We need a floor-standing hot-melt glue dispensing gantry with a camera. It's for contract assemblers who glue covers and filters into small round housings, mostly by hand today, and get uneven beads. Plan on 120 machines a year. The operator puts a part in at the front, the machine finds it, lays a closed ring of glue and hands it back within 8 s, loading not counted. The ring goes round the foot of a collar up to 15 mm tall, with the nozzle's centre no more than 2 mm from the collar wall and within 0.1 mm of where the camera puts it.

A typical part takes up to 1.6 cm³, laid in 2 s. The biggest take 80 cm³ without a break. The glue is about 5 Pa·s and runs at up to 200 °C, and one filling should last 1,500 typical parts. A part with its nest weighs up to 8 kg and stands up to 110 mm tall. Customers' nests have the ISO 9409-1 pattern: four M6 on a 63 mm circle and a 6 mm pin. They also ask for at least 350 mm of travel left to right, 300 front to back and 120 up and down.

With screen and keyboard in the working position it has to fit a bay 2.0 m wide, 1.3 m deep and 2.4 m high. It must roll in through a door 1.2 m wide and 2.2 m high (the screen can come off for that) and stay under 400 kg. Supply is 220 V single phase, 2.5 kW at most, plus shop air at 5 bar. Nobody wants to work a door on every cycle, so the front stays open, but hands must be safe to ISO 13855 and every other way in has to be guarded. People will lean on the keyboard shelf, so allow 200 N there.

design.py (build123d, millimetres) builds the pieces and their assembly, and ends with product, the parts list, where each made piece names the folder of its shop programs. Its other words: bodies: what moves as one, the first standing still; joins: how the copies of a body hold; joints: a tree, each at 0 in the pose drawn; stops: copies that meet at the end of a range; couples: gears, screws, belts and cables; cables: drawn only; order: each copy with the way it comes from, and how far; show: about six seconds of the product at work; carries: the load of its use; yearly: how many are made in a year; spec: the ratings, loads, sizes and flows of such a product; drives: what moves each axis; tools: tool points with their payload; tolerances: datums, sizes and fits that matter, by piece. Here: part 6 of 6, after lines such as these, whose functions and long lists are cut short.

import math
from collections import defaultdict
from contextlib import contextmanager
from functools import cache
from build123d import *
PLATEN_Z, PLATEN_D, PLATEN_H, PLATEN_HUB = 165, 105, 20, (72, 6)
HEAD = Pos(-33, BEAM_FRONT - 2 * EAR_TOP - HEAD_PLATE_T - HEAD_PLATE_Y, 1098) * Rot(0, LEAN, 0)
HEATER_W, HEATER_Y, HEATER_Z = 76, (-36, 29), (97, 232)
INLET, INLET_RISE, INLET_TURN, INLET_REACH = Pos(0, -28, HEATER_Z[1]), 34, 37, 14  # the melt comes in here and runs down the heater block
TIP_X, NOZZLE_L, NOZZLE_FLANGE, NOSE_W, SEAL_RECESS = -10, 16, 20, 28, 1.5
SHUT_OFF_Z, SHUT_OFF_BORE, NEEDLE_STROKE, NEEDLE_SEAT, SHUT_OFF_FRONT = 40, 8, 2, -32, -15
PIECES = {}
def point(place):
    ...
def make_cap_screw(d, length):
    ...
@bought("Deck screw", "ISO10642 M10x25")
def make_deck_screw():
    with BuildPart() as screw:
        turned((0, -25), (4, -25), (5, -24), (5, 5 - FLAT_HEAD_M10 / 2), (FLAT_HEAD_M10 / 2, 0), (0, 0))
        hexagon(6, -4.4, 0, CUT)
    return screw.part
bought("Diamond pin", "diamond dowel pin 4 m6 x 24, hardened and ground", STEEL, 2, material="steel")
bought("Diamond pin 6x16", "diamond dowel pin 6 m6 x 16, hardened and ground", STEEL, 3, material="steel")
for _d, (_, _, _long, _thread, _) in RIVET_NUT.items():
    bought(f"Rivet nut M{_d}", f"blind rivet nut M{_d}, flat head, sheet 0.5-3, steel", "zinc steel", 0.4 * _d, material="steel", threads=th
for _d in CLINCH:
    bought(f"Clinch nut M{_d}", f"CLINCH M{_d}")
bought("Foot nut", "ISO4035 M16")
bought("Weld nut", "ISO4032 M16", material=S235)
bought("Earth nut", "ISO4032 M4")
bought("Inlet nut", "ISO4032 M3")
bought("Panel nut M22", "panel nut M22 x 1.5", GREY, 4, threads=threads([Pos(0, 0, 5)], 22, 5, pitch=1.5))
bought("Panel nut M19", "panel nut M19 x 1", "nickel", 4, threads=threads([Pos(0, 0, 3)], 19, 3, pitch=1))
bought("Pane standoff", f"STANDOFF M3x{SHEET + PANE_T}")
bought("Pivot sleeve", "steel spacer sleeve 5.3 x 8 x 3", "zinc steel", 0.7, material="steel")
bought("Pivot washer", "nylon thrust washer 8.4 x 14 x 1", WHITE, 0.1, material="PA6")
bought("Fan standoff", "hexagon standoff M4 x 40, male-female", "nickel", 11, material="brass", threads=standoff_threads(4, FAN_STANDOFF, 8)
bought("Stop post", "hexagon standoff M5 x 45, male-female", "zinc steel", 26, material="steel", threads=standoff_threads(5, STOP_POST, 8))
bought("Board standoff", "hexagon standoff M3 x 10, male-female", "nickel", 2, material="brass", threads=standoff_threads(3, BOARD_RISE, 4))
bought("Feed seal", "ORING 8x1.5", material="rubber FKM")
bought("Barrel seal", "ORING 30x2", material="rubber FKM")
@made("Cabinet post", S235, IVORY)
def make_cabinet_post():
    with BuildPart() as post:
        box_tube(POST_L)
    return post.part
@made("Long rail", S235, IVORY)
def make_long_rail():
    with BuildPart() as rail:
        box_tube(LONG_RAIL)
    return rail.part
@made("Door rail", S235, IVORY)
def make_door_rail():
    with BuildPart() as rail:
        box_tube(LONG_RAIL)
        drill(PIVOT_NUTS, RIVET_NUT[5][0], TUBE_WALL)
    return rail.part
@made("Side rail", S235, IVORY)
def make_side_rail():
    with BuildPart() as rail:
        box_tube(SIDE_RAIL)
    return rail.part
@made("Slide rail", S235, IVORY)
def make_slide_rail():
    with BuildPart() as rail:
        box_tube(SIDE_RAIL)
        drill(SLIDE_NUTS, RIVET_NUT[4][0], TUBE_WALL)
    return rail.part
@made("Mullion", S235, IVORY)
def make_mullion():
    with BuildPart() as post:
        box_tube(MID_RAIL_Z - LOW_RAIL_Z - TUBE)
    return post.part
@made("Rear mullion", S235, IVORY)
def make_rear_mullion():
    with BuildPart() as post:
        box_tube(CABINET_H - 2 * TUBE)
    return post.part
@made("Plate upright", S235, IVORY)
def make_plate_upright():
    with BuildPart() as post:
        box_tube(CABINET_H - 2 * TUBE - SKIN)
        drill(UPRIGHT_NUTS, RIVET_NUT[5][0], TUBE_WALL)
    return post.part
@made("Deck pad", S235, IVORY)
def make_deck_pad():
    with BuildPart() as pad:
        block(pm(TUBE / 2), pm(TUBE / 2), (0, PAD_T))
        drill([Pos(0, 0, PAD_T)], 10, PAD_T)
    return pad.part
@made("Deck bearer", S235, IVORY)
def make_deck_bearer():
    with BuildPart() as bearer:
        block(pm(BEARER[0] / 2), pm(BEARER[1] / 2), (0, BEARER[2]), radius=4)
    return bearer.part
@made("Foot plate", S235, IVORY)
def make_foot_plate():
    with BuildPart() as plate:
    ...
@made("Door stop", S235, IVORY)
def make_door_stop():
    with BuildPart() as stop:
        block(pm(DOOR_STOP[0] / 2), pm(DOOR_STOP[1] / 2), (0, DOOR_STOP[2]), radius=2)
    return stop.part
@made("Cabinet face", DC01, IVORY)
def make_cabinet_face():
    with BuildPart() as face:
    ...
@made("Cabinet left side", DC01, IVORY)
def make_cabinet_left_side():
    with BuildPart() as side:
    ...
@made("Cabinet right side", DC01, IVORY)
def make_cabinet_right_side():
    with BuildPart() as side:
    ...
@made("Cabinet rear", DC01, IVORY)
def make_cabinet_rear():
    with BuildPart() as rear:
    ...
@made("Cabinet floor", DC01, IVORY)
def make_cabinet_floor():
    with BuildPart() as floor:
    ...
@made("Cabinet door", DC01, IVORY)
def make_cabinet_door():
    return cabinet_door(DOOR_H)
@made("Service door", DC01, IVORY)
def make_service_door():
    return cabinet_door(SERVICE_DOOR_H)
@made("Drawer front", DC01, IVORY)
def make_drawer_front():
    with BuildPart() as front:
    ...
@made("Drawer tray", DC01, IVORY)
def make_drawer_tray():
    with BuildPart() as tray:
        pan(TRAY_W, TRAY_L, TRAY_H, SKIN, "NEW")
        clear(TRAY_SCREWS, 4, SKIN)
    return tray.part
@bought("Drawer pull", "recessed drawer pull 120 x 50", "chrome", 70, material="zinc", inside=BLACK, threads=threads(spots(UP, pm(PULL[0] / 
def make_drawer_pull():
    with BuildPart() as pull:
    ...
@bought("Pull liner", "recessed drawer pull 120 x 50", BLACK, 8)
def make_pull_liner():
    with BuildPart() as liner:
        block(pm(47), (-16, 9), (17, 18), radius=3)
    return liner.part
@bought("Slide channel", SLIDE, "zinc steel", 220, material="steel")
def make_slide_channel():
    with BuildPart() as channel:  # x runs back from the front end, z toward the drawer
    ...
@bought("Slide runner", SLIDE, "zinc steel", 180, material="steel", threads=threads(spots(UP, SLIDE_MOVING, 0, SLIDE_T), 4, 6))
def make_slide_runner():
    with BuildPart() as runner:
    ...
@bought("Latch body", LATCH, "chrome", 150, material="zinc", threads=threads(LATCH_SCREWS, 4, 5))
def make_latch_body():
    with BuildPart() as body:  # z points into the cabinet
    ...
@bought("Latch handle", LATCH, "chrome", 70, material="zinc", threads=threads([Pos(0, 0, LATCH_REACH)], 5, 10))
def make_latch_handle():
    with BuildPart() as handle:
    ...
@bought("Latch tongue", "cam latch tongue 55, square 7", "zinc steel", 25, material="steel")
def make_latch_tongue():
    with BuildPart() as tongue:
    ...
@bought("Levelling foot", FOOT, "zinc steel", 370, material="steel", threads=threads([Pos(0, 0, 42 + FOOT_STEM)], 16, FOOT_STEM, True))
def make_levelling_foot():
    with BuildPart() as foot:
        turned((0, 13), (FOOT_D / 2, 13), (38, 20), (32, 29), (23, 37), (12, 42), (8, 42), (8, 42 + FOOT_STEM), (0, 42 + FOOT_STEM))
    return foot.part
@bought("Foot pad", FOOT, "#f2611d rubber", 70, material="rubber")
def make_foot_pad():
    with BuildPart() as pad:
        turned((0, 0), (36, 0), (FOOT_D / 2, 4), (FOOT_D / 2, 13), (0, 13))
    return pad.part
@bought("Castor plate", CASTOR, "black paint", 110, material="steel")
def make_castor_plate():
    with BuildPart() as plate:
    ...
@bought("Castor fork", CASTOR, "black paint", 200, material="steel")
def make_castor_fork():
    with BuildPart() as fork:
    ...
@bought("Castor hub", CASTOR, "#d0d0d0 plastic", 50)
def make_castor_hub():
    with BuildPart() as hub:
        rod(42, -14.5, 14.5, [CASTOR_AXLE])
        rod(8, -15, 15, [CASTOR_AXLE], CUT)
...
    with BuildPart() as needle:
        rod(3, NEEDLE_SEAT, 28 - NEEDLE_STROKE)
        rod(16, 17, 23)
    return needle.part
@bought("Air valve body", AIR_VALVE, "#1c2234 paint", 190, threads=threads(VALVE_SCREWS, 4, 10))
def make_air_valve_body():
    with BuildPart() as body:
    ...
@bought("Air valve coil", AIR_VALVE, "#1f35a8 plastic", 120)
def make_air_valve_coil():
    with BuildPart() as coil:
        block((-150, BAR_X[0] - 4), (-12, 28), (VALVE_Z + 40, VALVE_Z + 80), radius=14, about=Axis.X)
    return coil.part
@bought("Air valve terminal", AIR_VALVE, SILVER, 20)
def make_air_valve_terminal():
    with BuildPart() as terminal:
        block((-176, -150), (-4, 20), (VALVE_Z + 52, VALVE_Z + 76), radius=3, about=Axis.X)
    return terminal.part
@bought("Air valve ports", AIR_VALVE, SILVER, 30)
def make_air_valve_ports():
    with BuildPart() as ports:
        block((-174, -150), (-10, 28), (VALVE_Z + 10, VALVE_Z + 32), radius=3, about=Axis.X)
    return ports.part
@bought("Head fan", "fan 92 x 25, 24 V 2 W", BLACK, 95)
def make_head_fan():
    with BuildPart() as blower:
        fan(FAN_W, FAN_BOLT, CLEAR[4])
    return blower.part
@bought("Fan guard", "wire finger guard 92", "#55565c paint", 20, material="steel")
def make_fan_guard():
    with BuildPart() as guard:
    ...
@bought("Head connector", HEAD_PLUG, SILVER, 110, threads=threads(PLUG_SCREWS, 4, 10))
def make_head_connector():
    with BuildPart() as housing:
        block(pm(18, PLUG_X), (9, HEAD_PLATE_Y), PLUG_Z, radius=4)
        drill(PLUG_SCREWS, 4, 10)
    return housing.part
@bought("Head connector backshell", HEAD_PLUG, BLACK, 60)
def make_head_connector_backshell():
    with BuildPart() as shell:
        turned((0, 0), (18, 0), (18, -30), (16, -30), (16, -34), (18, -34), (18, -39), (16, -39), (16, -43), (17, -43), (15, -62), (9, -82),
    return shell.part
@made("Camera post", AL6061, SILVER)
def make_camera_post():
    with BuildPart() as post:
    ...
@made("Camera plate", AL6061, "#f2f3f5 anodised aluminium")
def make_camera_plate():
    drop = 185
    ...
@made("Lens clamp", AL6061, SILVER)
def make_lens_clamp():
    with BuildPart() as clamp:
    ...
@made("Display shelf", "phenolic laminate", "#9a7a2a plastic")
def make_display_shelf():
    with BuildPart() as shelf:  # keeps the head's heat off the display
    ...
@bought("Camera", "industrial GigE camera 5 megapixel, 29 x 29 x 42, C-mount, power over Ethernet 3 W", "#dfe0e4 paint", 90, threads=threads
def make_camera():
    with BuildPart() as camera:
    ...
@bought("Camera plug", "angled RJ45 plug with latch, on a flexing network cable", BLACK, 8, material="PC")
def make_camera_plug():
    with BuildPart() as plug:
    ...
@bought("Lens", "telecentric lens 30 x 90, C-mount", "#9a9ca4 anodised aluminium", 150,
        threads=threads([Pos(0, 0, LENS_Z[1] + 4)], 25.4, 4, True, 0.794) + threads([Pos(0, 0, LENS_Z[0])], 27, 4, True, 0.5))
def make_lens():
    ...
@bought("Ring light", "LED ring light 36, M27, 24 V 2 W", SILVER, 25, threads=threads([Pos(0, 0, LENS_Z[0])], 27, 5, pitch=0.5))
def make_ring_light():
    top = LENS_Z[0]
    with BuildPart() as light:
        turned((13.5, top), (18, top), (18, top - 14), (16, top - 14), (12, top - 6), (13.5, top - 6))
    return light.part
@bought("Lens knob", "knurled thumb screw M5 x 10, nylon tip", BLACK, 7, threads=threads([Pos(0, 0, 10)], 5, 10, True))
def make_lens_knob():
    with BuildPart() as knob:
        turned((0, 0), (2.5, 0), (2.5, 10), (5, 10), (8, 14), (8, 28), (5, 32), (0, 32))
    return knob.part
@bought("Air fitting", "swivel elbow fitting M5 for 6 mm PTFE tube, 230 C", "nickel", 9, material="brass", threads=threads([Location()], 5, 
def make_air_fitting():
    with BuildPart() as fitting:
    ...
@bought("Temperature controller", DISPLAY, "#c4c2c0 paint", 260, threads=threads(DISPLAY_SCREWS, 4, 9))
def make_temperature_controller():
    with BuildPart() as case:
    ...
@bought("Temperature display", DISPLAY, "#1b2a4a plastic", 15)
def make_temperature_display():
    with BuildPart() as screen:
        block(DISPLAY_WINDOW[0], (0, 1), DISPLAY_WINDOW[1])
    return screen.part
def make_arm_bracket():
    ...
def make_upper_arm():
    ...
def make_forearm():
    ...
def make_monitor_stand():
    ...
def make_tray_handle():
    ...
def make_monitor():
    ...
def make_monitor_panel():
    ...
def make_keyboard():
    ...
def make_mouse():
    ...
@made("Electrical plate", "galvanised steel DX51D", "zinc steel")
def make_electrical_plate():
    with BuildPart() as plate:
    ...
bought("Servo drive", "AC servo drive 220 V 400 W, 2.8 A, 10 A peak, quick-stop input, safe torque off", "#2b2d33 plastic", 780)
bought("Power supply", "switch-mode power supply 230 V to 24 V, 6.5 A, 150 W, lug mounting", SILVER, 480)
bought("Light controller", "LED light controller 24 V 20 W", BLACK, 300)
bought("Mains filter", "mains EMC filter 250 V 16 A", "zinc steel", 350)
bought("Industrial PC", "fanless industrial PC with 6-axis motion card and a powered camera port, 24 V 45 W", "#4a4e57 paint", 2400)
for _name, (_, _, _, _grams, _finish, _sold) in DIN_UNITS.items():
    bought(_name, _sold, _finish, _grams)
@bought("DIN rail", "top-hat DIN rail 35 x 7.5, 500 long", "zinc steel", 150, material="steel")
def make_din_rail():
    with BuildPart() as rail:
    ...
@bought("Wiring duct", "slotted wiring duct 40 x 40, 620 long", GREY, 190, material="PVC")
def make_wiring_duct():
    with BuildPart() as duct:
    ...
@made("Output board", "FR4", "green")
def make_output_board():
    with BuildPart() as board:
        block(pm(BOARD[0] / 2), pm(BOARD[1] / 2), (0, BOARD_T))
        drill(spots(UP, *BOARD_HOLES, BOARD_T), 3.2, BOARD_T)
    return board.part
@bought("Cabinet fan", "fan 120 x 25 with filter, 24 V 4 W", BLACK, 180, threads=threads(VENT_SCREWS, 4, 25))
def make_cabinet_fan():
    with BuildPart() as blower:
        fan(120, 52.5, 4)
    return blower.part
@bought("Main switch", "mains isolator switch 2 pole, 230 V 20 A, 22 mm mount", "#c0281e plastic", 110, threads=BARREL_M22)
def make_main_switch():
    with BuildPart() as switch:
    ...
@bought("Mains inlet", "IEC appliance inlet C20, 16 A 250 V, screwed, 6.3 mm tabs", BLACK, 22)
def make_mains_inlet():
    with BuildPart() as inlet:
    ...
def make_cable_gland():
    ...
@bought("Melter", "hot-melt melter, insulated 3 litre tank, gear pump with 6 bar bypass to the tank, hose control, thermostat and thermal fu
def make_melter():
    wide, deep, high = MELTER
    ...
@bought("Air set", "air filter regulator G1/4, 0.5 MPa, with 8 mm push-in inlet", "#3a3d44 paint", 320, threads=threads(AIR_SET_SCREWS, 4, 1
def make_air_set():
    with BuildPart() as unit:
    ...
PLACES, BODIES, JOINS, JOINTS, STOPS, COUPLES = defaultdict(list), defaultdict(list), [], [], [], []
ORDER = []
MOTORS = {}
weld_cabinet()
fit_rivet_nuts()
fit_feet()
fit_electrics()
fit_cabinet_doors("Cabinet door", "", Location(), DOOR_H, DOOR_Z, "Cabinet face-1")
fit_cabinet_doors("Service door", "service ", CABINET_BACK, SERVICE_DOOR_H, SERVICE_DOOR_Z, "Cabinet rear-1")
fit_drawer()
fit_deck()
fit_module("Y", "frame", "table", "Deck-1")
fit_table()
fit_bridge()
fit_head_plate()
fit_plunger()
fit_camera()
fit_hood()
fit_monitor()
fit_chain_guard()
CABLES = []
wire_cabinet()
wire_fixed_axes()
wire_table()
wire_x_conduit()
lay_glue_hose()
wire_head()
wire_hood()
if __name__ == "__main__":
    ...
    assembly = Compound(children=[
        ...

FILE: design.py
        *[place * make_cable_gland() for place in PLACES["Cable gland"]],  # Cable gland
        *[place * make_cap_screw(8, 20) for place in PLACES["Cap screw M8x20"]],  # Cap screw M8x20
        *[place * make_arm_bracket() for place in PLACES["Arm bracket"]],  # Arm bracket
        *[place * make_upper_arm() for place in PLACES["Upper arm"]],  # Upper arm
        *[place * make_forearm() for place in PLACES["Forearm"]],  # Forearm
        *[place * make_monitor_stand() for place in PLACES["Monitor stand"]],  # Monitor stand
        *[place * make_tray_handle() for place in PLACES["Tray handle"]],  # Tray handle
        *[place * make_monitor() for place in PLACES["Monitor"]],  # Monitor
        *[place * make_monitor_panel() for place in PLACES["Monitor panel"]],  # Monitor panel
        *[place * make_keyboard() for place in PLACES["Keyboard"]],  # Keyboard
        *[place * make_mouse() for place in PLACES["Mouse"]],  # Mouse
        *[place * make_chain_guard() for place in PLACES["Chain guard"]],  # Chain guard
    ])

product = {
    "name": "Vision dispensing gantry machine",
    "yearly": 120,
    "pieces": PIECES,
    "bodies": BODIES,
    "joins": JOINS,
    "joints": JOINTS,
    "stops": STOPS,
    "couples": COUPLES,
    "drives": [
        {"joint": "x", "by": MOTORS["X"], "rated": 355, "peak": 1060, "speed": 800},
        {"joint": "y", "by": MOTORS["Y"], "rated": 355, "peak": 1060, "speed": 800},
        {"joint": "z", "by": MOTORS["Z"], "rated": 700, "peak": 2100, "speed": 300, "brake": True},
        {"joint": "r", "by": MOTORS["R"], "rated": 2.8, "peak": 8.5, "speed": 1200},
        {"joint": "plunger", "by": MOTORS["plunger"], "rated": 1700, "peak": 5100, "speed": 100},  # 0.64 N m, 5:1, lead 10: 28 bar in the melt, under the inlet valve's 32
        {"joint": "needle", "by": MOTORS["needle"], "rated": 80, "peak": 95, "speed": 200},  # bore 16 at 5 bar
    ],
    "tools": [
        {"on": "Nozzle-1", "at": point(HEAD * Pos(TIP_X, 0, 0)), "payload_kg": 10},
        {"on": "Platen-1", "at": point(TABLE_PLACE * Pos(0, 0, PLATEN_Z + PLATEN_H)), "payload_kg": 8},
    ],
    "tolerances": {"together": [["X base", "Beam"], ["Y base", "Deck"]]},  # X is clocked level and Y square to it; their pin holes are then reamed through both pieces
    "cables": CABLES,
    "order": ORDER,
    "carries": [{"on": ["Platen-1"], "newtons": 80}, {"on": ["Monitor stand-1"], "newtons": 200}],  # the rated part; hands that lean on the tray
    "show": [
        {"move": {"y": 37}, "seconds": 0.5},  # the part goes under the camera
        {"move": {"x": -200}, "seconds": 0.7},
        {"move": {"x": 150, "y": 300}, "seconds": 1},
        {"move": {"x": 30, "y": 101}, "seconds": 0.7},
        {"move": {"z": -120}, "seconds": 0.6},  # the tip is 4 over the platen
        {"move": {"needle": NEEDLE_STROKE}, "seconds": 0.1},
        {"move": {"r": 360, "plunger": 3}, "seconds": 1.8, "steady": True},  # a ring of glue, 1.8 cm3: 22 bar at 5 Pa s
        {"move": {"needle": 0}, "seconds": 0.1},
        {"move": {"z": 0}, "seconds": 0.6},
        {"move": {"x": 0, "y": 0}, "seconds": 0.7},
        {"move": {"plunger": 0}, "seconds": 2.2, "steady": True},  # the melter refills the barrel while the part is changed
    ],
    "spec": {
        "grams": 310000,
        "volts": 220,
        "watts": 2500,
        "hot": {"Cartridge heater-1": 200, "Cartridge heater-2": 200},
        "loads": [{"in": "Barrel-1", "bar": 32}],
        "flows": [
            {"of": "hot-melt glue", "bar": 32, "in": point(HEAD * Pos(0, 0, HEATER_Z[0] + 10)), "out": point(HEAD * Pos(TIP_X, 0, 1)), "open": {"needle": NEEDLE_STROKE}, "shut": {"needle": 0}, "bore": 0.8},
            {"of": "hot-melt glue", "bar": 6, "in": point(HEAD * INLET * INLET_MOUTH * Pos(0, 0, -2)), "out": point(HEAD * Pos(TIP_X, 0, 1)), "open": {"needle": NEEDLE_STROKE}, "shut": {"needle": 0}, "bore": 0.8},
        ],
    },
}
